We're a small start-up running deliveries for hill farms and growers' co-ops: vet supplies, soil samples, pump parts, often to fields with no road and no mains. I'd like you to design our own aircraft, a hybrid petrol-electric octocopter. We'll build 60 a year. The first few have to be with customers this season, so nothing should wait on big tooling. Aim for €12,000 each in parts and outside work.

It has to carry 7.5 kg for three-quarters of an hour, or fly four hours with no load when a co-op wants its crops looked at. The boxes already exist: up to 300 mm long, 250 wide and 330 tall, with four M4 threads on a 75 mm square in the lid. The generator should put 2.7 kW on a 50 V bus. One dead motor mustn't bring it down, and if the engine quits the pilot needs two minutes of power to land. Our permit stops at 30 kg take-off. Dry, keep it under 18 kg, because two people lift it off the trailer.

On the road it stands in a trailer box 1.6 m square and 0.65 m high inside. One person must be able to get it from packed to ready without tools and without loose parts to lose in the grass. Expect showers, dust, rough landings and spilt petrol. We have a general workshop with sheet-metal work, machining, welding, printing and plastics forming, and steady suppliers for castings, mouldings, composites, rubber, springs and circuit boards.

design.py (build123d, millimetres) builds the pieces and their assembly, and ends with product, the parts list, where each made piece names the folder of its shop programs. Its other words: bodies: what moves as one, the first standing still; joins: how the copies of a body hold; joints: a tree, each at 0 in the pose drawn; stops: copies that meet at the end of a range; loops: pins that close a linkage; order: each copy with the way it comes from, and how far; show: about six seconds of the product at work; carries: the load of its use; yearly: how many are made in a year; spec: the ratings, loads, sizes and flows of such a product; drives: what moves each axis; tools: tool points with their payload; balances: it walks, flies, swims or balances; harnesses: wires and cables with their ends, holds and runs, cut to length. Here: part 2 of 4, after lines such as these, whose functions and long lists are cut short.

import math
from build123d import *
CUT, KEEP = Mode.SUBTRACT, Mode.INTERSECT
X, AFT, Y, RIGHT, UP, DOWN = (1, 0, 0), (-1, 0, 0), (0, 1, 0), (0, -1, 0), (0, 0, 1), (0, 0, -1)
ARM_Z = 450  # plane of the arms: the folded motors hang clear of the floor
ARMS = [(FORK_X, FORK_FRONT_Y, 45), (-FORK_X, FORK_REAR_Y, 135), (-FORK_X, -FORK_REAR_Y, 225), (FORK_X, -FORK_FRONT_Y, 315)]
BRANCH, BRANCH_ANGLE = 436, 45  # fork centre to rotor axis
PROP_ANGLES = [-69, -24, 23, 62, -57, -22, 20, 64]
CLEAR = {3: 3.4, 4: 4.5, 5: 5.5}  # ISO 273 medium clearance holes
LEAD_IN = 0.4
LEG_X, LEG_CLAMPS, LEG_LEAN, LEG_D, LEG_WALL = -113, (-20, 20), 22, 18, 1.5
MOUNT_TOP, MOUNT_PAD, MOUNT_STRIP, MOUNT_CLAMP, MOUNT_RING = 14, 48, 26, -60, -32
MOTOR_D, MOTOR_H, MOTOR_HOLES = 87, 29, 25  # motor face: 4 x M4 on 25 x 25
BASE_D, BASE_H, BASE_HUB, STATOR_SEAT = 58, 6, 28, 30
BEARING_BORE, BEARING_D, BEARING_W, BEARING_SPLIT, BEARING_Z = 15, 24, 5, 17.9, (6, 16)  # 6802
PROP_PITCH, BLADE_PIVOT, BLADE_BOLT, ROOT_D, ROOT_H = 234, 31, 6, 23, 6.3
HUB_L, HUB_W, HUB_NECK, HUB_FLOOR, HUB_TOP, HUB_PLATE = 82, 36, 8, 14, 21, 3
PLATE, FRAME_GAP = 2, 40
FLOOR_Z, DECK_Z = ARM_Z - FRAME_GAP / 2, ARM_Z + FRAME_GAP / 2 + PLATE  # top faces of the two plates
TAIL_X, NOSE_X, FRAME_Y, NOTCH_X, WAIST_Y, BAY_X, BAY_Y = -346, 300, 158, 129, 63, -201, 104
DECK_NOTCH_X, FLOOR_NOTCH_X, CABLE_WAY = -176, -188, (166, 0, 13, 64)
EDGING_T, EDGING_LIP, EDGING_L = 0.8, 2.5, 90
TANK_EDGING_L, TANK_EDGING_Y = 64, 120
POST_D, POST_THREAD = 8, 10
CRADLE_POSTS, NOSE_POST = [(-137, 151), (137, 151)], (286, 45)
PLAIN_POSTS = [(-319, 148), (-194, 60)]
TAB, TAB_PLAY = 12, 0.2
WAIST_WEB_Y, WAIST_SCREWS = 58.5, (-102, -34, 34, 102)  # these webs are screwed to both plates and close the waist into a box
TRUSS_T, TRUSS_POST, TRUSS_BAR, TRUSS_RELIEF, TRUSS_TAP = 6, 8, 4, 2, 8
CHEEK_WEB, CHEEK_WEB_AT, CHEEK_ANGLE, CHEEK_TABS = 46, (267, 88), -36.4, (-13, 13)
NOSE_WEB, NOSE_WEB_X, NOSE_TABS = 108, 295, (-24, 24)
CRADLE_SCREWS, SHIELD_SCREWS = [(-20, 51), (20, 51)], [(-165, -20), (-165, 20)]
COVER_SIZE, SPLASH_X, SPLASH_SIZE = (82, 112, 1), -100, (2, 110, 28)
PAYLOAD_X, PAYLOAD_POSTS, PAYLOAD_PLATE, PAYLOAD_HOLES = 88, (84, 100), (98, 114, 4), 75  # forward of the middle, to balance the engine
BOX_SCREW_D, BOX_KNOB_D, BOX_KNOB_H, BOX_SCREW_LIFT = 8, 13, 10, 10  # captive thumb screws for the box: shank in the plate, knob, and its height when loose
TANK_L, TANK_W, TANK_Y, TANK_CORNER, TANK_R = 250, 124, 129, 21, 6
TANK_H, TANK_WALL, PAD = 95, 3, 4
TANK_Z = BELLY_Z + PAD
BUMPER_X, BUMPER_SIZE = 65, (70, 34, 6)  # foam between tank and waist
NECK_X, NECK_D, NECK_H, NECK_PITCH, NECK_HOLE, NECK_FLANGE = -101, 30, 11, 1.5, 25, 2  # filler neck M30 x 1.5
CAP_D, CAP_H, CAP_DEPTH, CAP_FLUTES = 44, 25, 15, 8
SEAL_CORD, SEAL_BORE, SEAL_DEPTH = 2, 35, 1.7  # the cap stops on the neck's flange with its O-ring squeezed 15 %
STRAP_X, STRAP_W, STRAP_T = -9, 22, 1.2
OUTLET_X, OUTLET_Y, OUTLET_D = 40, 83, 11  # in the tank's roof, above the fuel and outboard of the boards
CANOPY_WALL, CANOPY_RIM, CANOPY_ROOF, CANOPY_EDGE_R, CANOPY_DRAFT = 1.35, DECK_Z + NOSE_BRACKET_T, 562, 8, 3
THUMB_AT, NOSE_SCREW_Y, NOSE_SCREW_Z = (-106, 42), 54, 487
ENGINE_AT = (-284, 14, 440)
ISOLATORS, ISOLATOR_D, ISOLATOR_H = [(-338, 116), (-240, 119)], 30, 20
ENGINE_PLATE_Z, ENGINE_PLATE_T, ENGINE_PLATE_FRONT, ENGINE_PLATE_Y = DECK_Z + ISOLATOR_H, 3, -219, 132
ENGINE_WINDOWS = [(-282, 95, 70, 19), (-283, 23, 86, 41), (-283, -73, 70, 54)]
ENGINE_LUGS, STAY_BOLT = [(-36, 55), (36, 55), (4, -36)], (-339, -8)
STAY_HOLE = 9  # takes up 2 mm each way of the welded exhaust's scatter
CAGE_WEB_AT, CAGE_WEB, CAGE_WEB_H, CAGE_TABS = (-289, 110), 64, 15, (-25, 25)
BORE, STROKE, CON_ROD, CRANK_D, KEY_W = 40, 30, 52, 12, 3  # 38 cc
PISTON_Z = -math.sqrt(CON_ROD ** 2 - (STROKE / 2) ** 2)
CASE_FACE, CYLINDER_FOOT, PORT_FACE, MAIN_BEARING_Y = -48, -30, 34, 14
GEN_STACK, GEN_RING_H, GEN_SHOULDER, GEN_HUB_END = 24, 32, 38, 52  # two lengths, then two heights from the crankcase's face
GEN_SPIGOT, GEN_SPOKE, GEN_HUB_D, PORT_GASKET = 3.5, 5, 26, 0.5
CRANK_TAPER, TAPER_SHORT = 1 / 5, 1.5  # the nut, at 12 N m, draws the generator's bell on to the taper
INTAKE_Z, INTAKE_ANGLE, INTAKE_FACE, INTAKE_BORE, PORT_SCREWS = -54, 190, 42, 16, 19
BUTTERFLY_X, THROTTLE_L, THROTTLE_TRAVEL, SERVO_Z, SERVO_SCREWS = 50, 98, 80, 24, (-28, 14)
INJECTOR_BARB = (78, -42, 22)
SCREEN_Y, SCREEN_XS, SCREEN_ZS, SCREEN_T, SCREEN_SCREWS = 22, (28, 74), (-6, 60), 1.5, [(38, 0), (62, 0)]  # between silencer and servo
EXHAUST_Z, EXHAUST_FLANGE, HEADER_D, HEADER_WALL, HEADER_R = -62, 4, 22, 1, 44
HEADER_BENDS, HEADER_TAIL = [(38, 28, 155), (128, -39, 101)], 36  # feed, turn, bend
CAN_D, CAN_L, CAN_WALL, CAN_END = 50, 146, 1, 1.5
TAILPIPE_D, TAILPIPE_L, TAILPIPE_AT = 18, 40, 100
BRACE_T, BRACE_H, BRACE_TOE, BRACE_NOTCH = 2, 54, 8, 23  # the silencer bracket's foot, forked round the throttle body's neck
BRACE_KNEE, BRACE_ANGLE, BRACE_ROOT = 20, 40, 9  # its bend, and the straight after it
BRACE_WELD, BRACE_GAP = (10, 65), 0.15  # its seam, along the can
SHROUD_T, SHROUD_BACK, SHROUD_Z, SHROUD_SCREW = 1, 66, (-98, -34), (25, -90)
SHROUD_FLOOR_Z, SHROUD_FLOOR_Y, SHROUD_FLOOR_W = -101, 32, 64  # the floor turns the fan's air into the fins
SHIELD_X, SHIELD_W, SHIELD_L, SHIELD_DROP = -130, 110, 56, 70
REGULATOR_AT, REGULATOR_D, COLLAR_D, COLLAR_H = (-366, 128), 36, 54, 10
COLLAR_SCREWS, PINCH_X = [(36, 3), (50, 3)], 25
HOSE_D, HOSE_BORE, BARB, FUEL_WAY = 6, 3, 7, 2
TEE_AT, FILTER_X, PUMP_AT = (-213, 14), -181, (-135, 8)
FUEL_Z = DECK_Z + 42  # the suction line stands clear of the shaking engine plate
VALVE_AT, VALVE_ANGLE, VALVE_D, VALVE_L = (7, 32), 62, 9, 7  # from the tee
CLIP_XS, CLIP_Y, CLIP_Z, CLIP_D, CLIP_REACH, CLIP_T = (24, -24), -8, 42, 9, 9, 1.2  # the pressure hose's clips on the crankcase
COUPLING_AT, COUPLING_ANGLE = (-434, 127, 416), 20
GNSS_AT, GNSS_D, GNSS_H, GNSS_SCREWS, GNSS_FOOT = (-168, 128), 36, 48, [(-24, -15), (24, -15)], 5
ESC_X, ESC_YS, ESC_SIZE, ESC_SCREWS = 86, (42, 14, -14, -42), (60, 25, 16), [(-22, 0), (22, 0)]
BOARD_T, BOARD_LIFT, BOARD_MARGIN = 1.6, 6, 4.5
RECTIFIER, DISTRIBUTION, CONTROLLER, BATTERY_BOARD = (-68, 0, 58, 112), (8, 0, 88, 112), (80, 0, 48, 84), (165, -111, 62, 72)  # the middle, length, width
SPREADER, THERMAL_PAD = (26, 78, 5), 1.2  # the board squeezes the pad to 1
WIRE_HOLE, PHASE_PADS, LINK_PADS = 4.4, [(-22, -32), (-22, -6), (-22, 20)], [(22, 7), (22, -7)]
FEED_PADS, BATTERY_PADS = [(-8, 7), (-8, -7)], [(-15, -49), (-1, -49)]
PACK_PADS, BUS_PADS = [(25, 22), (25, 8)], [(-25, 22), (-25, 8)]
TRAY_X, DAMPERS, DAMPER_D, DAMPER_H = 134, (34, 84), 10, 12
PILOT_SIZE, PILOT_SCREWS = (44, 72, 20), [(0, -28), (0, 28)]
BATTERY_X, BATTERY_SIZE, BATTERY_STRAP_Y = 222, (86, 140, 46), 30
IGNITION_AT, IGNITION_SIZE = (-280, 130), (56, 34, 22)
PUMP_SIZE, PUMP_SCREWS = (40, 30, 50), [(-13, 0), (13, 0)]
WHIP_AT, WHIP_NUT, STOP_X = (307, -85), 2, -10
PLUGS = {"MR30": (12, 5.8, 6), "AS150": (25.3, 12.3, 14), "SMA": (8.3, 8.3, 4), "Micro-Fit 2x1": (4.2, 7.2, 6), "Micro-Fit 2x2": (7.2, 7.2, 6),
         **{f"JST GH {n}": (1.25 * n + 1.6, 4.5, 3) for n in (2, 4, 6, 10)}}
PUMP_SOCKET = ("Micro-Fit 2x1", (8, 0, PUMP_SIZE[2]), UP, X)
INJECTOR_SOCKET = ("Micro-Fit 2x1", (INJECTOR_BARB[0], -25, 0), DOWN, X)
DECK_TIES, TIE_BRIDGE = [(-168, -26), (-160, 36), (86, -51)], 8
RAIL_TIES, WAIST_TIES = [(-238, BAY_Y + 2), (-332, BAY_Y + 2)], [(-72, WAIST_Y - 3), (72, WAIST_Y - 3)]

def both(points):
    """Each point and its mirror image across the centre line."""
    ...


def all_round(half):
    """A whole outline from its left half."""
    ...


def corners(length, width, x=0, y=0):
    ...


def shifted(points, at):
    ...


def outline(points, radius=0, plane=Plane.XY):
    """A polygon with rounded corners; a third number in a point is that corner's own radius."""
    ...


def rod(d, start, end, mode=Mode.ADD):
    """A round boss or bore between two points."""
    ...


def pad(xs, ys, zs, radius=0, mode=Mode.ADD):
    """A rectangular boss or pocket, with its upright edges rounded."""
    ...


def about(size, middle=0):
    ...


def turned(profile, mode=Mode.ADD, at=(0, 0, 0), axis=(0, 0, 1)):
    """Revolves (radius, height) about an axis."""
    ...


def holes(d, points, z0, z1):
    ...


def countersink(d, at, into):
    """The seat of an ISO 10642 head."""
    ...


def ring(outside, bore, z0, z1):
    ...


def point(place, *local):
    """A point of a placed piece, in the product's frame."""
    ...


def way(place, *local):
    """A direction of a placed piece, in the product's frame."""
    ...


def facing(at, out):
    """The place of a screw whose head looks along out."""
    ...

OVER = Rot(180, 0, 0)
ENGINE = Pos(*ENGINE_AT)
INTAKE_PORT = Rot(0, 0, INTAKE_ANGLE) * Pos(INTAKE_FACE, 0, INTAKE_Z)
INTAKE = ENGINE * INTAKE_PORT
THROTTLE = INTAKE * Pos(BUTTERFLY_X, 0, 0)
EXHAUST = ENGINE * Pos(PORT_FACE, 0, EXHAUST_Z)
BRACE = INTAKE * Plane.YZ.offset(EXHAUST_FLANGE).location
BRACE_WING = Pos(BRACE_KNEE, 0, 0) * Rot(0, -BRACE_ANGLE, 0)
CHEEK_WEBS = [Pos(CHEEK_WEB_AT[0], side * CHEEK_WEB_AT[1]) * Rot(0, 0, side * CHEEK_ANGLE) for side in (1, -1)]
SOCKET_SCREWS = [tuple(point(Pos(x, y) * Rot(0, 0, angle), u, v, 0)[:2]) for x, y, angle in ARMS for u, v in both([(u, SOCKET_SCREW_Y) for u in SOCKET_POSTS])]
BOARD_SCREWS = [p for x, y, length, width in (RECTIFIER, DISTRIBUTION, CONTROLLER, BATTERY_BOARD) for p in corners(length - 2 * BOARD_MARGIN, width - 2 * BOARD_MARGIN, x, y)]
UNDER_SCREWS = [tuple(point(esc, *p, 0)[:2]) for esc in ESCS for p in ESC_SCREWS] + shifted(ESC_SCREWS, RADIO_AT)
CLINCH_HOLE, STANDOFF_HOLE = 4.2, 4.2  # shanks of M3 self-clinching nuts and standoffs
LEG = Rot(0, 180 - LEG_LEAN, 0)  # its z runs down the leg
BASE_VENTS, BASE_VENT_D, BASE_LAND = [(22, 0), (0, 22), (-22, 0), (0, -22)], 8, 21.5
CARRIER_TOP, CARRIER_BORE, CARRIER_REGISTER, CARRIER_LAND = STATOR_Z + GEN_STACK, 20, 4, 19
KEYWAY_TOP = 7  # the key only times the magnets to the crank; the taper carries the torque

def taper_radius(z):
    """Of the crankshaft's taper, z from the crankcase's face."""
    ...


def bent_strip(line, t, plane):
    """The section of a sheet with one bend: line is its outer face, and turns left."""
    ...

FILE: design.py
def make_filler_neck():  # spin-welded into the tank
    r, top = NECK_D / 2, NECK_FLANGE + NECK_H
    with BuildPart() as neck:
        turned([(r - 4, -2), (NECK_HOLE / 2, -2), (NECK_HOLE / 2, 0), (r + 4.5, 0), (r + 4.5, NECK_FLANGE), (r, NECK_FLANGE), (r, top), (r - 4, top)])
    return neck.part


CAP_CROWN, CAP_STEP, CAP_GROOVE = 28, 4, (22, 2)  # the tether's loop turns in the groove: its diameter and width


def make_tank_cap():
    with BuildPart() as cap:
        with BuildSketch() as grip:
            Circle(CAP_D / 2)
            with PolarLocations(CAP_D / 2 + 4, CAP_FLUTES):
                Circle(5.5, mode=CUT)
            fillet(grip.vertices(), 3)
        extrude(amount=CAP_H - CAP_STEP)
        rod(CAP_CROWN, (0, 0, 0), (0, 0, CAP_H))
        r, low, high = CAP_GROOVE[0] / 2, CAP_H - CAP_STEP, CAP_H - CAP_STEP + CAP_GROOVE[1]
        turned([(r, low), (CAP_CROWN / 2 + 1, low), (CAP_CROWN / 2 + 1, high), (r, high)], CUT)
        holes(NECK_D, [(0, 0)], 0, CAP_DEPTH)
        holes(SEAL_BORE, [(0, 0)], 0, SEAL_DEPTH)
        holes(5, [(0, 0)], 0, CAP_H)
    return cap.part


def make_cap_seal():  # drawn round, as it is before the cap squeezes it
    with BuildPart() as seal:
        Torus((NECK_D + SEAL_CORD) / 2, SEAL_CORD / 2)
    return seal.part


# ======== Frame

def frame_plan(notch_x):
    return all_round([(notch_x, 52, 6), (BAY_X, 52, 6), (BAY_X, BAY_Y, 10), (TAIL_X, BAY_Y, 3), (TAIL_X, 124, 4), (-324, FRAME_Y, 6), (-NOTCH_X, FRAME_Y, 5),
                      (-NOTCH_X, WAIST_Y + 20, 6), (20 - NOTCH_X, WAIST_Y, 6), (NOTCH_X - 20, WAIST_Y, 6), (NOTCH_X, WAIST_Y + 20, 6),
                      (NOTCH_X, FRAME_Y, 5), (180, FRAME_Y, 6), (NOSE_X, 70, 12)])


def windows(openings, radius, depth=PLATE):
    """Openings of (x, y, length, width) through a plate."""
    with BuildSketch() as sketch:
        for x, y, length, width in openings:
            with Locations((x, y)):
                RectangleRounded(length, width, radius)
    extrude(sketch.sketch, depth, mode=CUT)


def tab_slots(webs, depth=PLATE):
    with BuildSketch() as sketch:
        with Locations(*[web * Pos(x, 0) for web, tabs in webs for x in tabs]):
            Rectangle(TAB + TAB_PLAY, PLATE + TAB_PLAY)
    extrude(sketch.sketch, depth, mode=CUT)


NOSE_WEB_PLACE = Pos(NOSE_WEB_X, 0) * Rot(0, 0, 90)
WEBS = [(web, CHEEK_TABS) for web in CHEEK_WEBS] + [(NOSE_WEB_PLACE, NOSE_TABS)]
CAGE_WEBS = [Pos(*p) for p in both([CAGE_WEB_AT])]
FRAME_POSTS = both(PLAIN_POSTS + CRADLE_POSTS + [NOSE_POST])
HANGER_POSTS = corners(*PAYLOAD_POSTS, PAYLOAD_X)
WEB_SCREWS = both([(x, WAIST_WEB_Y) for x in WAIST_SCREWS])
TRAY_DAMPERS = corners(*DAMPERS, TRAY_X)
SPARE_HOLES = [(-227, 139), (-214, 153), (-227, -139), (-214, -153), (-192, -111), (-183, -109), (-172, -126), (-146, -111), (-169, -150)]


def make_deck():
    with BuildPart() as deck:
        extrude(outline(frame_plan(DECK_NOTCH_X)), PLATE)
        holes(CLEAR[4], SOCKET_SCREWS + FRAME_POSTS + both(ISOLATORS + [THUMB_AT]), 0, PLATE)
        holes(CLEAR[3], WEB_SCREWS + TRAY_DAMPERS + shifted(PUMP_SCREWS, PUMP_AT) + SPARE_HOLES, 0, PLATE)
        holes(STANDOFF_HOLE, BOARD_SCREWS + shifted(GNSS_SCREWS, GNSS_AT), 0, PLATE)
        tab_slots(WEBS)
        windows([(0, 0, 56, 86), CABLE_WAY], 5)  # cable ways
        windows([(x, y - 5, 6, 2.5) for x, y in WAIST_TIES], 1)
        windows([(x, y + side * (TIE_BRIDGE / 2 + 1.25), 6, 2.5) for x, y in DECK_TIES for side in (1, -1)], 1)
        windows([(x, y, 4, STRAP_W + 2) for x, y in corners(BATTERY_SIZE[0] + STRAP_T, 2 * BATTERY_STRAP_Y, BATTERY_X)], 1.5)
    return deck.part


def make_lower_plate():
    with BuildPart() as plate:
        extrude(outline(frame_plan(FLOOR_NOTCH_X)), PLATE)
        pad((262, WHIP_AT[0] + 7), about(14, WHIP_AT[1]), (0, PLATE), 5)
        holes(CLEAR[4], SOCKET_SCREWS + FRAME_POSTS + HANGER_POSTS, 0, PLATE)
        holes(CLEAR[3], WEB_SCREWS + UNDER_SCREWS + shifted(ESC_SCREWS, IGNITION_AT) + shifted(COLLAR_SCREWS, REGULATOR_AT), 0, PLATE)
        holes(CLINCH_HOLE, both(CRADLE_SCREWS) + SHIELD_SCREWS, 0, PLATE)
        holes(6.5, [WHIP_AT], 0, PLATE)
        tab_slots(WEBS)
        windows([(0, 0, 76, 86), (273, 0, 18, 56), *both([(152, 118, 26, 40), (-147, 124, 16, 30)])], 6)  # cooling air
        windows([(x, y, 24, 34) for x, y in corners(264, 46)], 8)  # for fingers at the motor plugs
        windows([(x, y + 3.5, 6, 2.5) for x, y in RAIL_TIES], 1)
    return plate.part


def web(length, height, tabs, above, below, vents=()):
    """An upright plate whose tabs stand in slots; its top edge is y = 0."""
    with BuildPart() as piece:
        with BuildSketch():
            Rectangle(length, height, align=(Align.CENTER, Align.MAX))
            with Locations(*[(x, above) for x in tabs]):
                Rectangle(TAB, height + above + below, align=(Align.CENTER, Align.MAX))
            for x, d in vents:
                with Locations((x, -height / 2)):
                    Circle(d / 2, mode=CUT)
        extrude(amount=PLATE)
    return piece.part


WEB_H, TAB_H = FRAME_GAP - TAB_PLAY, PLATE - TAB_PLAY


def make_waist_web():
    """A truss on four tapped posts, which alone bear on the plates"""
    top, half_bay = FRAME_GAP / 2, (WAIST_SCREWS[1] - WAIST_SCREWS[0]) / 2
    u, v = half_bay - TRUSS_POST / 2, top - TRUSS_RELIEF - TRUSS_BAR
    du, dv = (TRUSS_BAR / 2 * math.hypot(u, 2 * v) / side for side in (2 * v, u))
    openings = [[(du - u, v), (u - du, v), (0, dv - v)], *([(side * u, v - dv), (side * u, -v), (side * du, -v)] for side in (1, -1))]
    with BuildPart() as truss:
        pad((WAIST_SCREWS[0], WAIST_SCREWS[-1]), about(FRAME_GAP - 2 * TRUSS_RELIEF), (0, TRUSS_T))
        for x in WAIST_SCREWS:
            pad(about(TRUSS_POST, x), about(FRAME_GAP), (0, TRUSS_T))
            for side in (1, -1):
                rod(3, (x, side * top, TRUSS_T / 2), (x, side * (top - TRUSS_TAP), TRUSS_T / 2), CUT)
        for x in WAIST_SCREWS[:-1]:
            for opening in openings:
                extrude(outline(shifted(opening, (x + half_bay, 0)), 3), TRUSS_T, mode=CUT)
    return truss.part


def make_cheek_web():
    return web(CHEEK_WEB, WEB_H, CHEEK_TABS, TAB_H, TAB_H, [(STOP_X, 8.2)])


def make_nose_web():
    return web(NOSE_WEB, WEB_H, NOSE_TABS, TAB_H, TAB_H, [(x, 22) for x in (-30, 0, 30)])


def make_cage_web():
    return web(CAGE_WEB, CAGE_WEB_H, CAGE_TABS, ENGINE_PLATE_T - 0.5, 0)


def post_profile(length):
    r = POST_D / 2
    return [(r - LEAD_IN, 0), (r, LEAD_IN), (r, length - LEAD_IN), (r - LEAD_IN, length)]


def post(length):
    with BuildPart() as piece:
        turned([(0, 0), *post_profile(length), (0, length)])
        holes(4, [(0, 0)], 0, POST_THREAD)
        holes(4, [(0, 0)], length - POST_THREAD, length)
    return piece.part


CANOPY_POST = CANOPY_ROOF - CANOPY_WALL - DECK_Z


def make_frame_post():
    return post(FRAME_GAP)


def make_canopy_post():
    return post(CANOPY_POST)


def make_tank_cradle():
    x, y = CRADLE_POSTS[1]
    inner, outer = TANK_Y - TANK_W / 2, TANK_Y + TANK_W / 2
    half = [(28, 44), (28, inner), (98, inner), (122, inner + 24), (122, y - 14), (x + 7, y - 8), (x + 7, y + 7), (118, y + 7), (94, outer - 2)]
    with BuildPart() as cradle:
        extrude(outline(half + [(-u, v) for u, v in reversed(half)], 4), PLATE)
        holes(CLEAR[4], CRADLE_POSTS, 0, PLATE)
        holes(CLEAR[3], CRADLE_SCREWS, 0, PLATE)
        windows([(side * 64, TANK_Y - 3, 72, 84) for side in (1, -1)], 14)
        windows([(0, inner - STRAP_T / 2, STRAP_W + 2 - 2 * STRAP_X, 4)], 1.5)
    return cradle.part


def make_tank_pad():
    with BuildPart() as piece:
        extrude(outline(all_round([(-116, 32), (-92, 57), (92, 57), (116, 32)]), 4), PAD)
        windows([(side * 64, 0, 72, 80) for side in (1, -1)], 14, PAD)
    return piece.part


def make_battery_pad():
    with BuildPart() as piece:
        pad(about(BATTERY_SIZE[0] - 10), about(BATTERY_SIZE[1] - 36), (0, PAD), 4)
    return piece.part


def make_tank_bumper():  # drawn at its free thickness
    with BuildPart() as piece:
        pad(about(BUMPER_SIZE[0]), about(BUMPER_SIZE[1]), (0, BUMPER_SIZE[2]), 4)
    return piece.part


def make_belly_cover():  # keeps spray off the distribution board's underside; its ends are open to drain
    with BuildPart() as cover:
        pad(about(COVER_SIZE[0]), about(COVER_SIZE[1]), (0, COVER_SIZE[2]), 6)
        holes(CLEAR[3], both(CRADLE_SCREWS), 0, COVER_SIZE[2])
    return cover.part


def make_splash_wall():
    """Parts the pump and the engine bay from the boards. Its eyes go over the canopy posts, and its foot is bedded in sealant"""
    thickness, width, height = SPLASH_SIZE
    with BuildPart() as wall:
        pad(about(thickness, SPLASH_X), about(width), (0, height))
        pad((THUMB_AT[0], SPLASH_X), about(width), (0, thickness))
        for x, y in both([THUMB_AT]):
            rod(POST_D + 2 * thickness + 0.4, (x, y, 0), (x, y, height / 2))
        holes(POST_D + 0.4, both([THUMB_AT]), 0, height)
    return wall.part


def make_payload_plate():  # its screws are sunk, so that a payload of any size seats flat
    length, width, thickness = PAYLOAD_PLATE
    with BuildPart() as plate:
        pad(about(length), about(width), (0, thickness), 10)
        holes(CLEAR[4], corners(*PAYLOAD_POSTS), 0, thickness)
        holes(BOX_SCREW_D, corners(PAYLOAD_HOLES, PAYLOAD_HOLES), 0, thickness)
        for p in corners(*PAYLOAD_POSTS):
            countersink(4, (*p, 0), UP)
        windows([(side * 17, 0, 24, 90) for side in (1, -1)], 8, thickness)
    return plate.part


def make_avionics_tray():
    with BuildPart() as tray:
        pad(about(DAMPERS[0] + 12), about(DAMPERS[1] + 12), (0, PLATE), 5)
        holes(CLEAR[3], corners(*DAMPERS) + PILOT_SCREWS, 0, PLATE)
        windows([(0, 0, 26, 40)], 5)
    return tray.part


def make_heat_spreader():  # between the bridge's transistors and the deck
    with BuildPart() as piece:
        pad(about(SPREADER[0]), about(SPREADER[1]), (0, SPREADER[2]), 3)
    return piece.part


def make_thermal_pad():  # drawn at its free thickness
    with BuildPart() as piece:
        pad(about(SPREADER[0]), about(SPREADER[1]), (0, THERMAL_PAD), 3)
    return piece.part


def board(size, wire_pads=()):
    length, width = size[2:]
    with BuildPart() as piece:
        pad(about(length), about(width), (0, BOARD_T))
        holes(3.2, corners(length - 2 * BOARD_MARGIN, width - 2 * BOARD_MARGIN), 0, BOARD_T)
        if wire_pads:
            holes(WIRE_HOLE, wire_pads, 0, BOARD_T)
    return piece.part


def make_rectifier_board():
    return board(RECTIFIER, PHASE_PADS + LINK_PADS)


def make_distribution_board():
    return board(DISTRIBUTION, FEED_PADS + BATTERY_PADS)


def make_engine_controller_board():
    return board(CONTROLLER)


def make_battery_board():
    return board(BATTERY_BOARD, PACK_PADS + BUS_PADS)


def make_antenna_foot():
    x, y = GNSS_SCREWS[1]
    with BuildPart() as foot:
        extrude(outline([(-x - 9, y - 5), (x + 9, y - 5), (14, 10), (-14, 10)], 4.5), GNSS_FOOT)
        rod(GNSS_D + 4, (0, 0, 0), (0, 0, GNSS_FOOT + 6))
        holes(GNSS_D + 0.3, [(0, 0)], GNSS_FOOT, GNSS_FOOT + 6)
        holes(CLEAR[3], GNSS_SCREWS, 0, GNSS_FOOT)
        holes(9, [(u - GNSS_AT[0], v - GNSS_AT[1]) for u, v in SOCKET_SCREWS if math.dist((u, v), GNSS_AT) < 20], 0, 3)  # room for a socket screw's head
    return foot.part


def make_regulator_clamp():
    """A slit collar; a screw across the slit draws it shut."""
    with BuildPart() as clamp:
        rod(COLLAR_D, (0, 0, 0), (0, 0, COLLAR_H))
        extrude(outline([(0, -14), (32, -14, 2), (32, -5), (57, -5, 3), (57, 11, 3), (41, 11), (41, COLLAR_D / 2, 3), (0, COLLAR_D / 2)]), COLLAR_H)
        holes(REGULATOR_D, [(0, 0)], 0, COLLAR_H)
        pad((0, 40), (-7, -5), (0, COLLAR_H), mode=CUT)
        holes(2.3, COLLAR_SCREWS, 0, COLLAR_H)
        for d, start, end in ((2.3, -6, 4), (3.2, -15, -6), (6.5, -30, -14)):
            rod(d, (PINCH_X, start, COLLAR_H / 2), (PINCH_X, end, COLLAR_H / 2), CUT)
    return clamp.part


# ======== Engine bay

def make_engine_plate():
    with BuildPart() as plate:
        pad((TAIL_X, ENGINE_PLATE_FRONT), about(2 * ENGINE_PLATE_Y), (0, ENGINE_PLATE_T), 9)
        windows(ENGINE_WINDOWS, 6, ENGINE_PLATE_T)
        holes(CLEAR[4], both(ISOLATORS), 0, ENGINE_PLATE_T)
        holes(CLEAR[5], shifted(ENGINE_LUGS, ENGINE_AT) + [STAY_BOLT], 0, ENGINE_PLATE_T)
        tab_slots([(place, CAGE_TABS) for place in CAGE_WEBS], ENGINE_PLATE_T)
    return plate.part


def header_path():
    """The header's centre line from the exhaust port, and the plane in which it ends."""
    at, heading, toward, edges = Vector(0.5, 0, 0), Vector(1, 0, 0), Vector(0, -1, 0), []
    for feed, turn, bend in HEADER_BENDS:
        start, toward = at + heading * feed, toward.rotate(Axis((0, 0, 0), heading), turn)
        hinge = Axis((0, 0, 0), heading.cross(toward))
        middle, end = (start + (toward - toward.rotate(hinge, a)) * HEADER_R for a in (bend / 2, bend))
        edges += [Edge.make_line(at, start), Edge.make_three_point_arc(start, middle, end)]
        at, heading, toward = end, heading.rotate(hinge, bend), toward.rotate(hinge, bend)
    end = at + heading * HEADER_TAIL
    aft = Vector(-1, -0.1, 0)
    return Wire(edges + [Edge.make_line(at, end)]), Plane(end - heading * 3, aft - heading * aft.dot(heading), heading)


SILENCER = EXHAUST * header_path()[1].location


def pipe(path, outside, bore):
    with BuildPart() as piece:
        with BuildSketch(Plane(path @ 0, z_dir=path % 0)):
            Circle(outside / 2)
            Circle(bore / 2, mode=CUT)
        sweep(path=path)
    return piece.part


def make_exhaust_header():
    return pipe(header_path()[0], HEADER_D, HEADER_D - 2 * HEADER_WALL)


def make_exhaust_flange():
    with BuildPart() as flange:
        pad(about(2 * PORT_SCREWS + 14), about(32), (0, EXHAUST_FLANGE), 12)
        holes(HEADER_D + 0.2, [(0, 0)], 0, EXHAUST_FLANGE)
        holes(CLEAR[5], [(PORT_SCREWS, 0), (-PORT_SCREWS, 0)], 0, EXHAUST_FLANGE)
    return flange.part


def make_silencer_can():
    with BuildPart() as can:
        rod(CAN_D, (0, 0, 0), (0, 0, CAN_L))
        holes(CAN_D - 2 * CAN_WALL, [(0, 0)], 0, CAN_L)
        rod(TAILPIPE_D + 0.25, (0, 0, TAILPIPE_AT), (CAN_D, 0, TAILPIPE_AT), CUT)
    return can.part


def make_silencer_floor():
    return ring(CAN_D, HEADER_D + 0.2, 0, CAN_END)


def make_silencer_lid():
    with BuildPart() as lid:
        rod(CAN_D, (0, 0, 0), (0, 0, CAN_END))
    return lid.part


def make_tailpipe():
    return ring(TAILPIPE_D, TAILPIPE_D - 2 * CAN_WALL, 0, TAILPIPE_L)


def make_silencer_stay():
    """A gusset from the engine plate, notched to the leaning can. It is tacked with the exhaust bolted to its engine, which sets its height."""
    axis = Vector(way(SILENCER, 0, 0, 1))
    centre = SILENCER.position + axis * ((ENGINE_PLATE_Z - CAN_END / 2 - SILENCER.position.Z) / axis.Z)
    x, y = STAY_BOLT
    with BuildPart() as stay:
        with BuildSketch():
            add(outline([(x + 9, y + 12, 6), (x - 14, y + 12, 6), (centre.X + 4, centre.Y + 21), (centre.X + 4, centre.Y), (centre.X + 20, centre.Y - 4), (x + 9, y - 14, 6)]))
            with Locations((centre.X, centre.Y)):
                Ellipse((CAN_D / 2 + 0.1 + CAN_END / 2 * math.hypot(axis.X, axis.Y)) / axis.Z, CAN_D / 2 + 0.15, math.degrees(math.atan2(axis.Y, axis.X)), mode=CUT)
        extrude(amount=CAN_END)
        holes(STAY_HOLE, [STAY_BOLT], 0, CAN_END)
    return stay.part


def silencer_bracket_wing():
    """The bracket beyond its bend, laid flat and notched to the leaning can."""
    can = (BRACE * BRACE_WING * Pos(0, 0, BRACE_T)).inverse() * SILENCER
    axis, r = Vector(way(can, 0, 0, 1)), CAN_D / 2 + BRACE_GAP
    centre = can.position - axis * (can.position.Z / axis.Z)
    with BuildSketch() as wing:
        add(outline([(BRACE_ROOT, BRACE_H / 2), (BRACE_ROOT, -BRACE_H / 2)] + [tuple(point(can, 0, 0, z)[:2]) for z in BRACE_WELD]))
        with Locations((centre.X, centre.Y)):
            Ellipse(r / abs(axis.Z), r, math.degrees(math.atan2(axis.Y, axis.X)), mode=CUT)
    return wing.sketch


def make_silencer_bracket():
    """Holds the foot of the can from the intake's two screws. Like the stay, it is tacked with the exhaust bolted to its engine."""
    root = (BRACE_WING * Pos(BRACE_ROOT, 0)).position
    with BuildPart() as bracket:
        extrude(bent_strip([(-BRACE_TOE, 0), (BRACE_KNEE, 0), (root.X, root.Z)], BRACE_T, Plane.XZ), BRACE_H / 2, both=True)
        extrude(BRACE_WING * silencer_bracket_wing(), BRACE_T)
        pad((-BRACE_TOE, 0), about(BRACE_NOTCH), (0, BRACE_T), mode=CUT)
        holes(BRACE_NOTCH, [(0, 0)], 0, BRACE_T)
        holes(CLEAR[5], both([(0, PORT_SCREWS)]), 0, BRACE_T)
    return bracket.part


def make_cooling_shroud():  # leads the fan's air through the fins
    x, t, front = PORT_FACE, SHROUD_T, SHROUD_SCREW[0] - 7
    half = [(x, SHROUD_BACK, t), (x, front), (x + t, front), (x + t, SHROUD_BACK + t, 2 * t)]
    with BuildPart() as shroud:
        extrude(outline(half + [(-p[0], *p[1:]) for p in reversed(half)], 0, Plane.XY.offset(SHROUD_Z[0])), SHROUD_Z[1] - SHROUD_Z[0])
        floor = [(SHROUD_FLOOR_Y, SHROUD_FLOOR_Z), (SHROUD_BACK + t, SHROUD_FLOOR_Z), (SHROUD_BACK + t, SHROUD_Z[0])]
        extrude(bent_strip(floor, t, Plane.YZ), SHROUD_FLOOR_W / 2, both=True)
        rod(CLEAR[3], (-2 * x, *SHROUD_SCREW), (2 * x, *SHROUD_SCREW), CUT)
    return shroud.part


def make_heat_shield():  # between the header and the tanks
    with BuildPart() as shield:
        extrude(bent_strip([(SHIELD_X, -SHIELD_DROP), (SHIELD_X, 0), (SHIELD_X - SHIELD_L, 0)], SHROUD_T, Plane.XZ), SHIELD_W / 2, both=True)
        holes(CLEAR[3], SHIELD_SCREWS, -SHROUD_T, 0)
    return shield.part


def make_servo_shield():  # left bright, to throw back the silencer's heat
    with BuildPart() as shield:
        pad(SCREEN_XS, SCREEN_ZS, (0, SCREEN_T), 5)
        holes(CLEAR[3], SCREEN_SCREWS, 0, SCREEN_T)
    return shield.part


# ======== Bought

SHROUD_SCREWS = [(side * PORT_FACE, *SHROUD_SCREW) for side in (1, -1)]
CLIP_BOSSES, CLIP_SEAT = [(x, CLIP_Y - CLIP_REACH) for x in CLIP_XS], CLIP_Z - CLIP_D / 2


def make_crankcase():
    top = ENGINE_PLATE_Z - ENGINE_AT[2]
    with BuildPart() as case:
        turned([(0, CASE_FACE - 3), (CARRIER_BORE / 2 - 0.02, CASE_FACE - 3), (CARRIER_BORE / 2 - 0.02, CASE_FACE), (BASE_D / 2, CASE_FACE), (BASE_D / 2, CASE_FACE + 8), (17, CASE_FACE + 8, 3),
                (17, -24), (29, -16, 6), (30, -6, 8), (44, 8, 16), (47, 32), (47, 64), (0, 64)], axis=Y)
        pad(about(54), about(46), (CYLINDER_FOOT, 0), 6)
        for x in (-14, 0, 14):
            extrude(outline([(-6, 20), (-6, 32), (12, 48), (34, 48), (34, 20)], 0, Plane.YZ.offset(x)), 1.2, both=True)
        for x, y in ENGINE_LUGS:
            rod(12, (x, y, 10), (x, y, top))
        holes(5, ENGINE_LUGS, top - 12, top)
        for x, y in CLIP_BOSSES:
            rod(8, (x, y, 0), (x, y, CLIP_SEAT))
        holes(3, CLIP_BOSSES, CLIP_SEAT - 8, CLIP_SEAT)
        turned([(0, 30), (18, 30), (18, 19), (42, 19), (44.5, 32), (44.5, 64), (0, 64)], CUT, axis=Y)  # fan housing
        pad(about(56), (36, 60), (-50, -30), mode=CUT)
        pad(about(100), (-24, 24), (-50, CYLINDER_FOOT), mode=CUT)
        pad((-50, -27), (-24, 14), (-50, CYLINDER_FOOT + 2), mode=CUT)
        for d, reach in ((48, 13), (28, MAIN_BEARING_Y + 8), (22, MAIN_BEARING_Y + 15), (CRANK_D + 2, 60)):
            rod(d, (0, -reach, 0), (0, reach, 0), CUT)
        holes(BORE + 1, [(0, 0)], CYLINDER_FOOT, -20)
        for x, z in BASE_VENTS:
            rod(4, (x, CASE_FACE, z), (x, CASE_FACE + 8, z), CUT)
    return case.part


def make_cylinder():
    head = -CON_ROD - STROKE / 2 - 17
    with BuildPart() as cylinder:
        rod(BORE + 8, (0, 0, CYLINDER_FOOT), (0, 0, head - 18))
        pad(about(54), about(46), (CYLINDER_FOOT - 6, CYLINDER_FOOT), 6)
        for z in range(-100, -50, 6):
            pad(about(2 * PORT_FACE - 2), about(62), (z, z + 1.6), 8)
        pad((0, PORT_FACE - PORT_GASKET), about(28), about(2 * PORT_SCREWS + 12, EXHAUST_Z))
        extrude(Plane(INTAKE_PORT * Rot(0, 90, 0)).offset(-PORT_GASKET) * port_flange(), -INTAKE_FACE)
        pad(about(100), about(100), (CYLINDER_FOOT, 0), mode=CUT)
        rod(8, *SHROUD_SCREWS)
        holes(BORE, [(0, 0)], head, CYLINDER_FOOT)
        turned([(0, head), (13, head), (6, head - 6), (5, head - 6), (5, head - 18), (0, head - 18)], CUT)
        pad(about(12), about(BORE + 5), (-62, CYLINDER_FOOT), 2, CUT)  # transfer ports
        rod(HEADER_D - 4, (0, 0, EXHAUST_Z), (PORT_FACE, 0, EXHAUST_Z), CUT)
        rod(INTAKE_BORE, (0, 0, INTAKE_Z), point(INTAKE_PORT, 1, 0, 0), CUT)
        for side, (x, y, z) in zip((1, -1), SHROUD_SCREWS):
            rod(5, (PORT_FACE - 11, 0, EXHAUST_Z + side * PORT_SCREWS), (PORT_FACE, 0, EXHAUST_Z + side * PORT_SCREWS), CUT)
            rod(5, point(INTAKE_PORT, -11, 0, side * PORT_SCREWS), point(INTAKE_PORT, 1, 0, side * PORT_SCREWS), CUT)
            rod(3, (x - side * 8, y, z), (x, y, z), CUT)
    return cylinder.part


def port_flange(width=24):
    return outline(all_round([(-PORT_SCREWS - 6, width / 2), (PORT_SCREWS + 6, width / 2)]), 10)


def port_gasket(width, bore):
    with BuildPart() as gasket:
        extrude(port_flange(width), -PORT_GASKET)
        holes(bore, [(0, 0)], -PORT_GASKET, 0)
        holes(CLEAR[5], [(PORT_SCREWS, 0), (-PORT_SCREWS, 0)], -PORT_GASKET, 0)
    return gasket.part


PLUG_SEAT = -CON_ROD - STROKE / 2 - 35


def make_spark_plug():  # M10 x 1, with its screened cap
    with BuildPart() as plug:
        turned([(0, 12), (5, 12), (5, 0), (8, 0), (8, -9), (5, -9), (5, -12), (9, -12), (9, -42, 4), (0, -42)])
        rod(11, (0, 0, -34), (0, 26, -34))
    return plug.part


GEN_NUT_Y = CASE_FACE - GEN_HUB_END
KEY_L, KEY_Y = 10, GEN_NUT_Y + 8


def make_crank_key():  # DIN 6885 A; it goes in once the generator's bearing has passed its slot
    with BuildPart() as key:
        with BuildSketch(Plane.YZ.offset(KEYWAY_TOP - 0.2)):
            with Locations((KEY_Y, 0)):
                SlotOverall(KEY_L, KEY_W - 0.02)
        extrude(amount=-KEY_W)
    return key.part

def make_crankshaft():
    """With a keyed taper for the generator, and the fan flywheel on its left end."""
    r, shoulder, small_end = CRANK_D / 2, CASE_FACE - GEN_SHOULDER, GEN_NUT_Y + TAPER_SHORT
    with BuildPart() as crank:
        turned([(0, GEN_NUT_Y - 13), (4, GEN_NUT_Y - 13), (4, small_end), (taper_radius(GEN_HUB_END - TAPER_SHORT), small_end), (r, shoulder),
                (r, -MAIN_BEARING_Y), (8, -MAIN_BEARING_Y), (8, -12), (22, -12), (22, -5), (0, -5)], axis=Y)
        turned([(0, 5), (22, 5), (22, 12), (8, 12), (8, MAIN_BEARING_Y), (r, MAIN_BEARING_Y), (r, 34), (42, 34), (42, 39), (11, 39), (11, 54), (0, 54)], axis=Y)
        rod(10, (STROKE / 2, -5, 0), (STROKE / 2, 5, 0))
        add(make_crank_key(), mode=CUT)
        with BuildSketch(Plane.XZ.offset(-39)):
            with PolarLocations(31, 12):
                Rectangle(20, 1.6, rotation=25)
        extrude(amount=-20)
    return crank.part


def make_connecting_rod():
    big, small = (STROKE / 2, 0), (0, PISTON_Z)
    with BuildPart() as piece:
        with BuildSketch(Plane.XZ):
            SlotCenterPoint((STROKE / 4, PISTON_Z / 2), big, 8)
            for at, outside, bore in ((big, 17, 10.06), (small, 14, 9.06)):  # needle bearings
                with Locations(at):
                    Circle(outside / 2)
                    Circle(bore / 2, mode=CUT)
        extrude(amount=4.9, both=True)
    return piece.part


def make_piston():
    with BuildPart() as piston:
        r = BORE / 2 - 0.03
        turned([(0, -13), (r, -13), (r, 11), (r - 0.3, 11), (r - 0.3, 12.2), (r, 12.2), (r, 16), (0, 16)])
        pad(about(32), about(10), (-13, 10), 2, CUT)
        holes(BORE - 4, [(0, 0)], -13, -7)
        rod(9, (0, -6, 0), (0, 6, 0))
    return piston.part


def make_throttle_body():
    """With the injector on its left, two bosses for the servo's shield on its right and two posts for the servo."""
    x, y, z = INJECTOR_BARB
    with BuildPart() as body:
        turned([(0, 0), (11, 0), (11, 34), (14, 34), (14, THROTTLE_L - 10), (12, THROTTLE_L - 10), (12, THROTTLE_L), (0, THROTTLE_L)], axis=(1, 0, 0))
        extrude(Plane(Rot(0, 90, 0)) * port_flange(), EXHAUST_FLANGE)
        rod(12, (BUTTERFLY_X, 0, -17), (BUTTERFLY_X, 0, 17))
        pad(about(9, BUTTERFLY_X), (SERVO_SCREWS[0], SERVO_SCREWS[1]), (4, 12))
        for v in SERVO_SCREWS:
            rod(6, (BUTTERFLY_X, v, 4), (BUTTERFLY_X, v, SERVO_Z + 8))
            holes(3, [(BUTTERFLY_X, v)], SERVO_Z, SERVO_Z + 8)
        for u, w in SCREEN_SCREWS:
            rod(7, (u, 0, w), (u, SCREEN_Y, w))
            rod(3, (u, SCREEN_Y - 8, w), (u, SCREEN_Y, w), CUT)
        rod(15, (x, 0, 0), (x, y + 10, z - 5))
        pad(about(14, x - 7), (y - 5, y + 12), about(12, z), 2)
        barb(INJECTOR_BARB, X)
        pad(about(9, x), about(11, INJECTOR_SOCKET[1][1]), (0, 12), 1)
        plug_mouth(*INJECTOR_SOCKET)
        rod(FUEL_WAY, (x - 5, y, z), (x + BARB, y, z), CUT)
        rod(FUEL_WAY + 1, (x - 4, 1.05 * y, 1.05 * z), (x - 4, 0, 0), CUT)
        rod(INTAKE_BORE, (0, 0, 0), (THROTTLE_L, 0, 0), CUT)
        holes(5.06, [(BUTTERFLY_X, 0)], -17, 17)
        for v in about(2 * PORT_SCREWS):
            rod(CLEAR[5], (0, 0, v), (EXHAUST_FLANGE, 0, v), CUT)
    return body.part


def make_throttle_butterfly():
    with BuildPart() as butterfly:
        turned([(0, -19), (4, -19), (4, -17.1), (2.5, -17.1), (2.5, 17.1), (5, 17.1), (5, SERVO_Z - 1), (0, SERVO_Z - 1)])
        rod(INTAKE_BORE - 0.3, (-0.5, 0, 0), (0.5, 0, 0))
        pad(about(4), about(4), (SERVO_Z - 5, SERVO_Z), mode=CUT)
    return butterfly.part


def make_servo_case():
    with BuildPart() as case:
        pad(about(15), (SERVO_SCREWS[0] + 3.5, SERVO_SCREWS[1] - 3.5), (0, 30), 2)
        pad(about(15), (SERVO_SCREWS[0] - 4, SERVO_SCREWS[1] + 4), (8, 10), 2)
        holes(CLEAR[3], [(0, v) for v in SERVO_SCREWS], 8, 10)
        holes(6.06, [(0, 0)], 0, 8)
    return case.part


def make_servo_output():
    with BuildPart() as output:
        rod(6, (0, 0, -1), (0, 0, 7.9))
        pad(about(4), about(4), (-4.5, 0))  # spline
    return output.part


def make_air_filter():
    with BuildPart() as element:
        turned([(11.75, 0), (15, 0), (15, 8), (21, 8), (17, 34), (0, 34), (0, 31), (11.75, 31)])
        for k in range(18):
            extrude(outline([(18, 8), (23, 8), (19, 34), (15, 34)], 0, Plane.XZ.rotated((0, 0, 20 * k))), 1.6, both=True)
    return element.part


def make_filter_cap():
    with BuildPart() as cap:
        turned([(0, 34), (20, 34), (20, 39, 3), (0, 39)])
    return cap.part


# ======== Bought: fuel system

def barb(at, out):
    """A nipple for 3 mm hose."""
    r = HOSE_BORE / 2
    turned([(0, 0), (r + 0.15, 0), (r + 0.15, BARB - 2), (r + 0.4, BARB - 2), (r, BARB), (0, BARB)], at=at, axis=out)


def ear_clamp(d, width):
    """As crimped on rubber of diameter d"""
    with BuildPart() as clamp:
        rod(d + 0.8, (0, 0, 0.5), (0, 0, 0.5 + width))
        pad((0, d / 2 + 0.5 * width), about(width), (0.5, 0.5 + width), 0.8)
        holes(d - 0.3, [(0, 0)], 0, width + 1)
    return clamp.part


def make_hose_clip():  # two turns of spring wire behind the barb
    return ring(HOSE_D + 1.3, HOSE_D - 0.3, 1.5, 3.1)


def make_p_clip():
    """Closed round the pressure hose, which runs along x"""
    with BuildPart() as clip:
        rod(CLIP_D, (-4, 0, 0), (4, 0, 0))
        pad(about(8), (-CLIP_REACH - 4, 0), (-CLIP_D / 2, CLIP_T - CLIP_D / 2))
        rod(HOSE_D - 0.2, (-4, 0, 0), (4, 0, 0), CUT)
        holes(CLEAR[3], [(0, -CLIP_REACH)], -CLIP_D, 0)
    return clip.part


ELBOW = 10


def make_tank_elbow():
    """Pushed into its grommet; z points out of the tank."""
    with BuildPart() as elbow:
        turned([(0, -8), (3.5, -8), (3.5, 2), (5, 2), (5, ELBOW + 3), (0, ELBOW + 3)])
        rod(6, (0, 0, ELBOW), (-7, 0, ELBOW))
        barb((-7, 0, ELBOW), (-1, 0, 0))
        barb((0, 0, -8), (0, 0, -1))
        holes(2, [(0, 0)], -20, ELBOW + 1.5)
        rod(1.8, (0, 0, ELBOW), (-20, 0, ELBOW), CUT)
    return elbow.part


def make_tank_grommet():
    r = OUTLET_D / 2 + 0.3
    with BuildPart() as grommet:
        turned([(3.5, 2), (8, 2), (8, 0), (r, 0), (r, -TANK_WALL - 1), (r - 1, -TANK_WALL - 3), (3.5, -TANK_WALL - 3)])
    return grommet.part


def make_fuel_tee():
    with BuildPart() as tee:
        pad((-4, 5), about(10), about(8), 1)
        for out in ((1, 0, 0), (0, 1, 0), (0, -1, 0)):
            barb(Vector(out) * 5, out)
        rod(2, (0, -20, 0), (0, 20, 0), CUT)
        rod(1.8, (0, 0, 0), (20, 0, 0), CUT)
    return tee.part


def inline(d, length, ends=(1, -1)):
    """A filter, coupling or pickup weight with nipples on its axis."""
    with BuildPart() as piece:
        turned([(0, -length / 2), (d / 2, -length / 2, 1.5), (d / 2, length / 2, 1.5), (0, length / 2)], axis=(1, 0, 0))
        for end in ends:
            barb((end * length / 2, 0, 0), (end, 0, 0))
        rod(2, (-length - BARB, 0, 0), (length + BARB, 0, 0), CUT)
    return piece.part


def plug_mouth(kind, at, out, row):
    """The mouth that takes a plug of that family."""
    width, height, depth = PLUGS[kind]
    with BuildSketch(Plane(at, row, out)) as sketch:
        Rectangle(width, height)
        if kind == "AS150":
            Rectangle(width - 2.6, height - 2.6, mode=CUT)
            with GridLocations(12.5, 0, 2, 1):
                Circle(3.5)
    extrude(sketch.sketch, -depth, mode=CUT)


def case(size, screws=(), radius=3, sockets=()):
    """A bought unit's housing, with M3 holes in its floor."""
    with BuildPart() as piece:
        pad(about(size[0]), about(size[1]), (0, size[2]), radius)
        chamfer(piece.edges().group_by(Axis.Z)[-1], 1)
        if screws:
            holes(3, screws, 0, 6)
        for mouth in sockets:
            plug_mouth(*mouth)
    return piece.part


PUMP_FACE = PUMP_AT[0] - PUMP_SIZE[0] / 2
PUMP_IN, PUMP_OUT = (PUMP_FACE, TEE_AT[1], FUEL_Z), (PUMP_FACE, 0, DECK_Z + 12)


def make_fuel_pump():
    with BuildPart() as pump:
        add(case(PUMP_SIZE, PUMP_SCREWS, sockets=[PUMP_SOCKET]))
        for port in (Vector(p) - Vector(*PUMP_AT, DECK_Z) for p in (PUMP_IN, PUMP_OUT)):
            barb(port, AFT)
            rod(FUEL_WAY, port - Vector(BARB, 0, 0), port + Vector(8, 0, 0), CUT)
        pad(about(6, 8 - PUMP_SIZE[0] / 2), about(22), (9, PUMP_SIZE[2] - 5), 2, CUT)  # gear chamber
    return pump.part


REGULATOR = Pos(*REGULATOR_AT, FLOOR_Z)
REGULATOR_TOP, REGULATOR_IN, REGULATOR_OUT = 24, (0, -5, 30), (-REGULATOR_D / 2 - 2, 4, -14)


def make_fuel_regulator():
    with BuildPart() as regulator:
        turned([(0, -28), (REGULATOR_D / 2, -28, 4), (REGULATOR_D / 2, REGULATOR_TOP, 4), (0, REGULATOR_TOP)])
        rod(8, (0, *REGULATOR_OUT[1:]), REGULATOR_OUT)
        barb(REGULATOR_OUT, AFT)
        holes(5, [(0, 0)], REGULATOR_OUT[2] - 3, REGULATOR_TOP)
        rod(FUEL_WAY, (0, *REGULATOR_OUT[1:]), (-REGULATOR_D, *REGULATOR_OUT[1:]), CUT)
        holes(REGULATOR_D - 12, [(0, 0)], *about(6, REGULATOR_OUT[2]))  # diaphragm chamber
    return regulator.part


def make_regulator_elbow():
    with BuildPart() as elbow:
        pad(about(9), about(10), (REGULATOR_TOP, REGULATOR_TOP + 11), 2)
        barb(REGULATOR_IN, RIGHT)
        holes(4, [(0, 0)], REGULATOR_TOP, REGULATOR_IN[2] + 2)
        rod(FUEL_WAY, (0, 0, REGULATOR_IN[2]), (0, -20, REGULATOR_IN[2]), CUT)
    return elbow.part


def make_cap_vent():
    with BuildPart() as vent:
        turned([(0.6, CAP_DEPTH - CAP_H), (2.5, CAP_DEPTH - CAP_H), (2.5, 0), (4, 0), (4, 4, 1.5), (0.6, 4)])
    return vent.part


def hose_path(start, out, through, end, back):
    a, b = Vector(start) + Vector(out) * (BARB + 1), Vector(end) + Vector(back) * (BARB + 1)
    return [Edge.make_line(start, a), Edge.make_spline([a, *map(Vector, through), b], [Vector(out), -Vector(back)]), Edge.make_line(b, end)]


def hose(*run):
    """6 x 3 hose from the root of one nipple to the root of another."""
    return pipe(Wire(hose_path(*run)), HOSE_D, HOSE_BORE)


def strap(length, height, top_radius):
    """A closed loop of webbing round a section of length by height, which stands on z = 0."""
    with BuildPart() as loop:
        for grow, mode in ((STRAP_T, Mode.ADD), (0, CUT)):
            y = length / 2 + grow
            section = [(-y, -grow, 0.5 + grow), (y, -grow, 0.5 + grow), (y, height + grow, top_radius + grow), (-y, height + grow, top_radius + grow)]
            extrude(outline(section, 0, Plane.YZ), STRAP_W / 2, both=True, mode=mode)
    return loop.part


def make_cap_tether():
    """A cord from the groove of the tank cap to a tab on the tank strap, with slack to lift the cap off."""
    z, seat, end = CAP_H - CAP_STEP + CAP_GROOVE[1] / 2, STRAP_T - NECK_FLANGE, STRAP_X - NECK_X
    r = CAP_GROOVE[0] / 2 + 0.3
    path = Wire(hose_path((r + 0.9, 0, z), X, [(32, 5, z - 1), (46, 20, 12), (62, 24, 5)], (end - 2, 0, seat + 1), AFT))
    with BuildPart() as tether:
        turned([(r, z - 0.8), (r + 1.7, z - 0.8), (r + 1.7, z + 0.8), (r, z + 0.8)])
        with BuildSketch(Plane(path @ 0, z_dir=path % 0)):
            Circle(0.7)
        sweep(path=path)
        pad(about(12, end), about(8), (seat, seat + 2))
    return tether.part


# ======== Bought: electrics and standard parts

def make_gnss_antenna():
    with BuildPart() as antenna:
        turned([(0, 0), (GNSS_D / 2, 0), (GNSS_D / 2, 16), (GNSS_D / 2 - 1, GNSS_H, 4), (0, GNSS_H)])
        with BuildSketch() as facets:
            RegularPolygon(GNSS_D / 2 + 1.5, 6, major_radius=False)
        extrude(facets.sketch, GNSS_H, taper=5.5, mode=KEEP)
    return antenna.part


def make_antenna_socket():  # right-angle SMA bulkhead socket, 1/4-36
    with BuildPart() as piece:
        rod(10, (0, 0, 0), (0, 0, 9))
        rod(6.35, (0, 0, 0), (0, 0, -11))
    return piece.part


def make_whip_antenna():
    with BuildPart() as whip:
        turned([(0, -8), (3.175, -8), (3.175, 0), (5.5, 0), (5.5, -30), (3.5, -110, 3), (0, -110)])
    return whip.part


def make_deck_grommet():
    """Edge strip, run round the front cable way"""
    length, width = CABLE_WAY[2:]
    with BuildPart() as grommet:
        for grow, zs, mode in ((EDGING_LIP, (-EDGING_T, 0), Mode.ADD), (0, (0, PLATE), Mode.ADD), (EDGING_LIP, (PLATE, PLATE + EDGING_T), Mode.ADD), (-EDGING_T, (-PLATE, 2 * PLATE), CUT)):
            pad(about(length + 2 * grow), about(width + 2 * grow), zs, 5 + grow, mode)
    return grommet.part


def edge_strip(length):
    """Rubber channel on the deck's edge, under the looms and at the ends of the tanks."""
    with BuildPart() as strip:
        pad((-EDGING_T, EDGING_LIP), about(length), (-EDGING_T, PLATE + EDGING_T))
        pad((0, EDGING_LIP), about(length), (0, PLATE), mode=CUT)
    return strip.part


def make_stop_switch():
    with BuildPart() as switch:
        turned([(0, -18), (6, -18), (6, -PLATE), (4, -PLATE), (4, 6), (1.5, 6), (1.5, 18), (0, 18)])
    return switch.part


def make_stop_knob():
    with BuildPart() as knob:
        turned([(1.46, 14), (6.5, 14), (5.5, 18), (6.5, 22), (0, 22), (0, 18), (1.46, 18)])
    return knob.part


def bobbin(d, height, thread):
    """A waisted rubber mount with a nut bonded in each end."""
    with BuildPart() as piece:
        turned([(0, 0), (d / 2, 0), (d / 2, height / 6), (0.42 * d, height / 2, height / 3), (d / 2, height * 5 / 6), (d / 2, height), (0, height)])
        holes(thread, [(0, 0)], 0, 0.42 * height)
        holes(thread, [(0, 0)], 0.58 * height, height)
    return piece.part


def screw(d, length, head, key):
    """A shank under a head of (radius, z), with a hexagon socket."""
    top = head[-1][1]
    with BuildPart() as piece:
        turned([(0, -length), (0.38 * d, -length), (d / 2, 0.12 * d - length), *head, (0, top)])
        with BuildSketch(Plane.XY.offset(top)):
            RegularPolygon(key / 2, 6, major_radius=False)
        extrude(amount=-0.35 * d, mode=CUT)
    return piece.part


def button_screw(d, length):
    head, key = {3: (5.7, 2), 4: (7.6, 2.5), 5: (9.5, 3), 10: (17.5, 6)}[d]
    return screw(d, length, [(d / 2, 0), (head / 2, 0), (head / 2, 0.08 * d), (0.43 * head, 0.26 * d), (0.62 * key, 0.55 * d)], key)


def cap_screw(d, length):
    head, key = {3: (5.5, 2.5), 4: (7, 3), 5: (8.5, 4)}[d]
    return screw(d, length, [(d / 2, 0), (head / 2, 0), (head / 2, d)], key)


def countersunk_screw(d, length):
    return screw(d, length, [(d / 2, -0.62 * d), (1.12 * d, 0)], {4: 2.5, 5: 3}[d])


def tapping_screw(length):
    return screw(2.9, length, [(1.45, 0), (2.75, 0), (2.75, 1.4), (1.8, 2.4)], 2)


BLADE_SHOULDER = HUB_TOP + HUB_PLATE - HUB_FLOOR


def make_blade_bolt():
    return screw(5, BLADE_SHOULDER + 6, [(2.5, -BLADE_SHOULDER), (BLADE_BOLT / 2, -BLADE_SHOULDER), (BLADE_BOLT / 2, 0), (5, 0), (5, 2), (4.4, 2.6)], 3)


WASHER_D, WASHER_BORE, WASHER_T = 12, 6.4, 0.4


def make_wave_washer():  # as pressed between blade and hub plate
    r, rise = WASHER_D / 2 + 0.1, HUB_TOP - HUB_FLOOR - ROOT_H - WASHER_T
    with BuildPart() as washer:
        with BuildSketch(Plane.XZ):
            with BuildLine():
                for z in (0, WASHER_T):
                    ThreePointArc((-r, z - 0.02), (0, z + rise + 0.01), (r, z - 0.02))
                for x in (-r, r):
                    Line((x, -0.02), (x, WASHER_T - 0.02))
            make_face()
        extrude(amount=r, both=True)
        rod(WASHER_D, (0, 0, -1), (0, 0, 1), KEEP)
        holes(WASHER_BORE, [(0, 0)], -1, 1)
    return washer.part


def make_thumb_screw():
    with BuildPart() as piece:
        turned([(0, -8), (2, -8), (2, 0), (7.5, 0), (7.5, 6, 1), (0, 6)])
        holes(3, [p.position for p in PolarLocations(8.2, 8)], 0, 6)
    return piece.part


def make_box_screw():
    """Captive in its ferrule, and drawn loose: the spring holds its tip above the payload plate's underside"""
    r, knob, top = BOX_SCREW_D / 2, BOX_KNOB_D / 2, BOX_SCREW_LIFT + BOX_KNOB_H
    with BuildPart() as piece:
        turned([(0, -2.5), (2, -2.5), (2, 2), (2.5, 2), (2.5, -3.5), (r, -3.5), (r, 0), (r + 1, 0), (r + 1, BOX_SCREW_LIFT), (knob, BOX_SCREW_LIFT), (knob, top, 1), (0, top)])
    return piece.part


def nut(d, flats, height, collar=0):
    with BuildPart() as piece:
        with BuildSketch():
            RegularPolygon(flats / 2, 6, major_radius=False)
        extrude(amount=height)
        if collar:
            turned([(0, height), (0.47 * flats, height), (0.4 * flats, height + collar), (0, height + collar)])
        holes(d, [(0, 0)], 0, height + collar)
    return piece.part


def make_clinch_nut():
    with BuildPart() as piece:
        turned([(1.5, -0.9), (CLINCH_HOLE / 2, -0.9), (CLINCH_HOLE / 2, 0), (3.15, 0), (3.15, 1.5), (1.5, 1.5)])
    return piece.part


def blind_rivet(d, grip):
    """As set."""
    with BuildPart() as piece:
        turned([(0.25 * d, -grip - 1.5), (0.65 * d, -grip - 1.2), (0.65 * d, -grip), (d / 2, -grip), (d / 2, 0), (d, 0), (0.7 * d, 0.25 * d), (0.25 * d, 0.3 * d)])
    return piece.part


# ======== Where the copies stand

def on(places, *spots):
    return [place * spot for place in places for spot in spots]


def up(points, z):
    return [Pos(x, y, z) for x, y in points]


def down(points, z):
    return [Pos(x, y, z) * OVER for x, y in points]


def upright(places, top):
    return on(places, Pos(0, PLATE / 2, top) * Rot(90, 0, 0))


def placed(piece, places):
    return [place * piece for place in places]


arms = [Pos(x, y, ARM_Z) * Rot(0, 0, angle) for x, y, angle in ARMS]
branches = on(arms, Rot(0, 0, -BRANCH_ANGLE), Rot(0, 0, BRANCH_ANGLE))
mounts = [branch * Pos(BRANCH, 0, 0) * Rot(180 * (k % 2), 0, 0) for k, branch in enumerate(branches)]  # every second motor hangs inverted
motors = on(mounts, Pos(0, 0, MOUNT_TOP))
rotors = [Pos(motor.position) * Rot(0, 0, PROP_ANGLES[k]) * Rot(180 * (k % 2), 0, 0) for k, motor in enumerate(motors)]
hubs = on(rotors, Pos(0, 0, MOTOR_H))
blade_seats = [Rot(0, 0, turn) * Pos(BLADE_PIVOT, 0, HUB_FLOOR + ROOT_H / 2) for turn in (0, 180)]
bearings = on(motors, *[Pos(0, 0, z) for z in BEARING_Z])
brackets = on(arms, Pos(LEG_X, 0, 0))
legs = on(brackets, LEG)
caps = on(mounts, Pos(MOUNT_CLAMP, 0, 0) * OVER) + on(brackets, *[Pos(x, 0, 0) for x in LEG_CLAMPS])
ring_caps = on(mounts, Pos(MOUNT_RING, 0, 0) * OVER)
tanks = up(both([(0, TANK_Y)]), TANK_Z)
bumpers = [Pos(x, side * (WAIST_WEB_Y + TRUSS_T / 2), ARM_Z) * Rot(-90 * side, 0, 0) for side in (1, -1) for x in (-BUMPER_X, BUMPER_X)]
tank_edgings = [Pos(x, y, DECK_Z - PLATE) * Rot(0, 0, 180 * (x < 0)) for x, y in corners(2 * NOTCH_X, 2 * TANK_EDGING_Y)]
necks = on(tanks, Pos(NECK_X, 0, TANK_H + NECK_FLANGE))
outlets = up(both([(OUTLET_X, OUTLET_Y)]), TANK_Z + TANK_H)
PICKUP_X, PICKUP_D = -65, 16  # on enough hose to follow the fuel to either end of the tank
pickups = up(both([(PICKUP_X, TANK_Y)]), TANK_Z + TANK_WALL + PICKUP_D / 2 + 1)
main_bearings = [ENGINE * facing((0, side * MAIN_BEARING_Y, 0), (0, side, 0)) for side in (1, -1)]
tee, fuel_filter, coupling = Pos(*TEE_AT, FUEL_Z), Pos(FILTER_X, TEE_AT[1], FUEL_Z), Pos(*COUPLING_AT) * Rot(0, 0, COUPLING_ANGLE)
VALVE = Pos(*VALVE_AT) * Rot(0, 0, VALVE_ANGLE)  # its x points to the tank
tee_sides = [tee, tee * OVER]
valves = on(tee_sides, VALVE)
p_clips = on([ENGINE], *[Pos(x, CLIP_Y, CLIP_Z) for x in CLIP_XS])
servo_shield = INTAKE * Pos(0, SCREEN_Y + SCREEN_T, 0) * Rot(90, 0, 0)
air_filter = INTAKE * Pos(THROTTLE_L - 10, 0, 0) * Rot(0, 90, 0)
servo = THROTTLE * Pos(0, 0, SERVO_Z)
stop_switch = CHEEK_WEBS[1] * facing((STOP_X, -PLATE / 2, FLOOR_Z + WEB_H / 2), (0, -1, 0))
port_screws = [facing((EXHAUST_FLANGE, 0, side * PORT_SCREWS), (1, 0, 0)) for side in (1, -1)]
hose_clamps = [facing(PUMP_OUT, AFT), REGULATOR * facing(REGULATOR_IN, RIGHT), REGULATOR * facing(REGULATOR_OUT, AFT),
               coupling * facing((12, 0, 0), X), coupling * facing((-12, 0, 0), AFT), INTAKE * facing(INJECTOR_BARB, X)]
hose_clips = [clip for outlet, valve in zip(outlets, valves) for clip in (outlet * facing((-7, 0, ELBOW), AFT), valve * facing((VALVE_L / 2, 0, 0), X))]
hose_clips += on(tee_sides, VALVE * facing((-VALVE_L / 2, 0, 0), AFT), facing((0, 5, 0), Y))
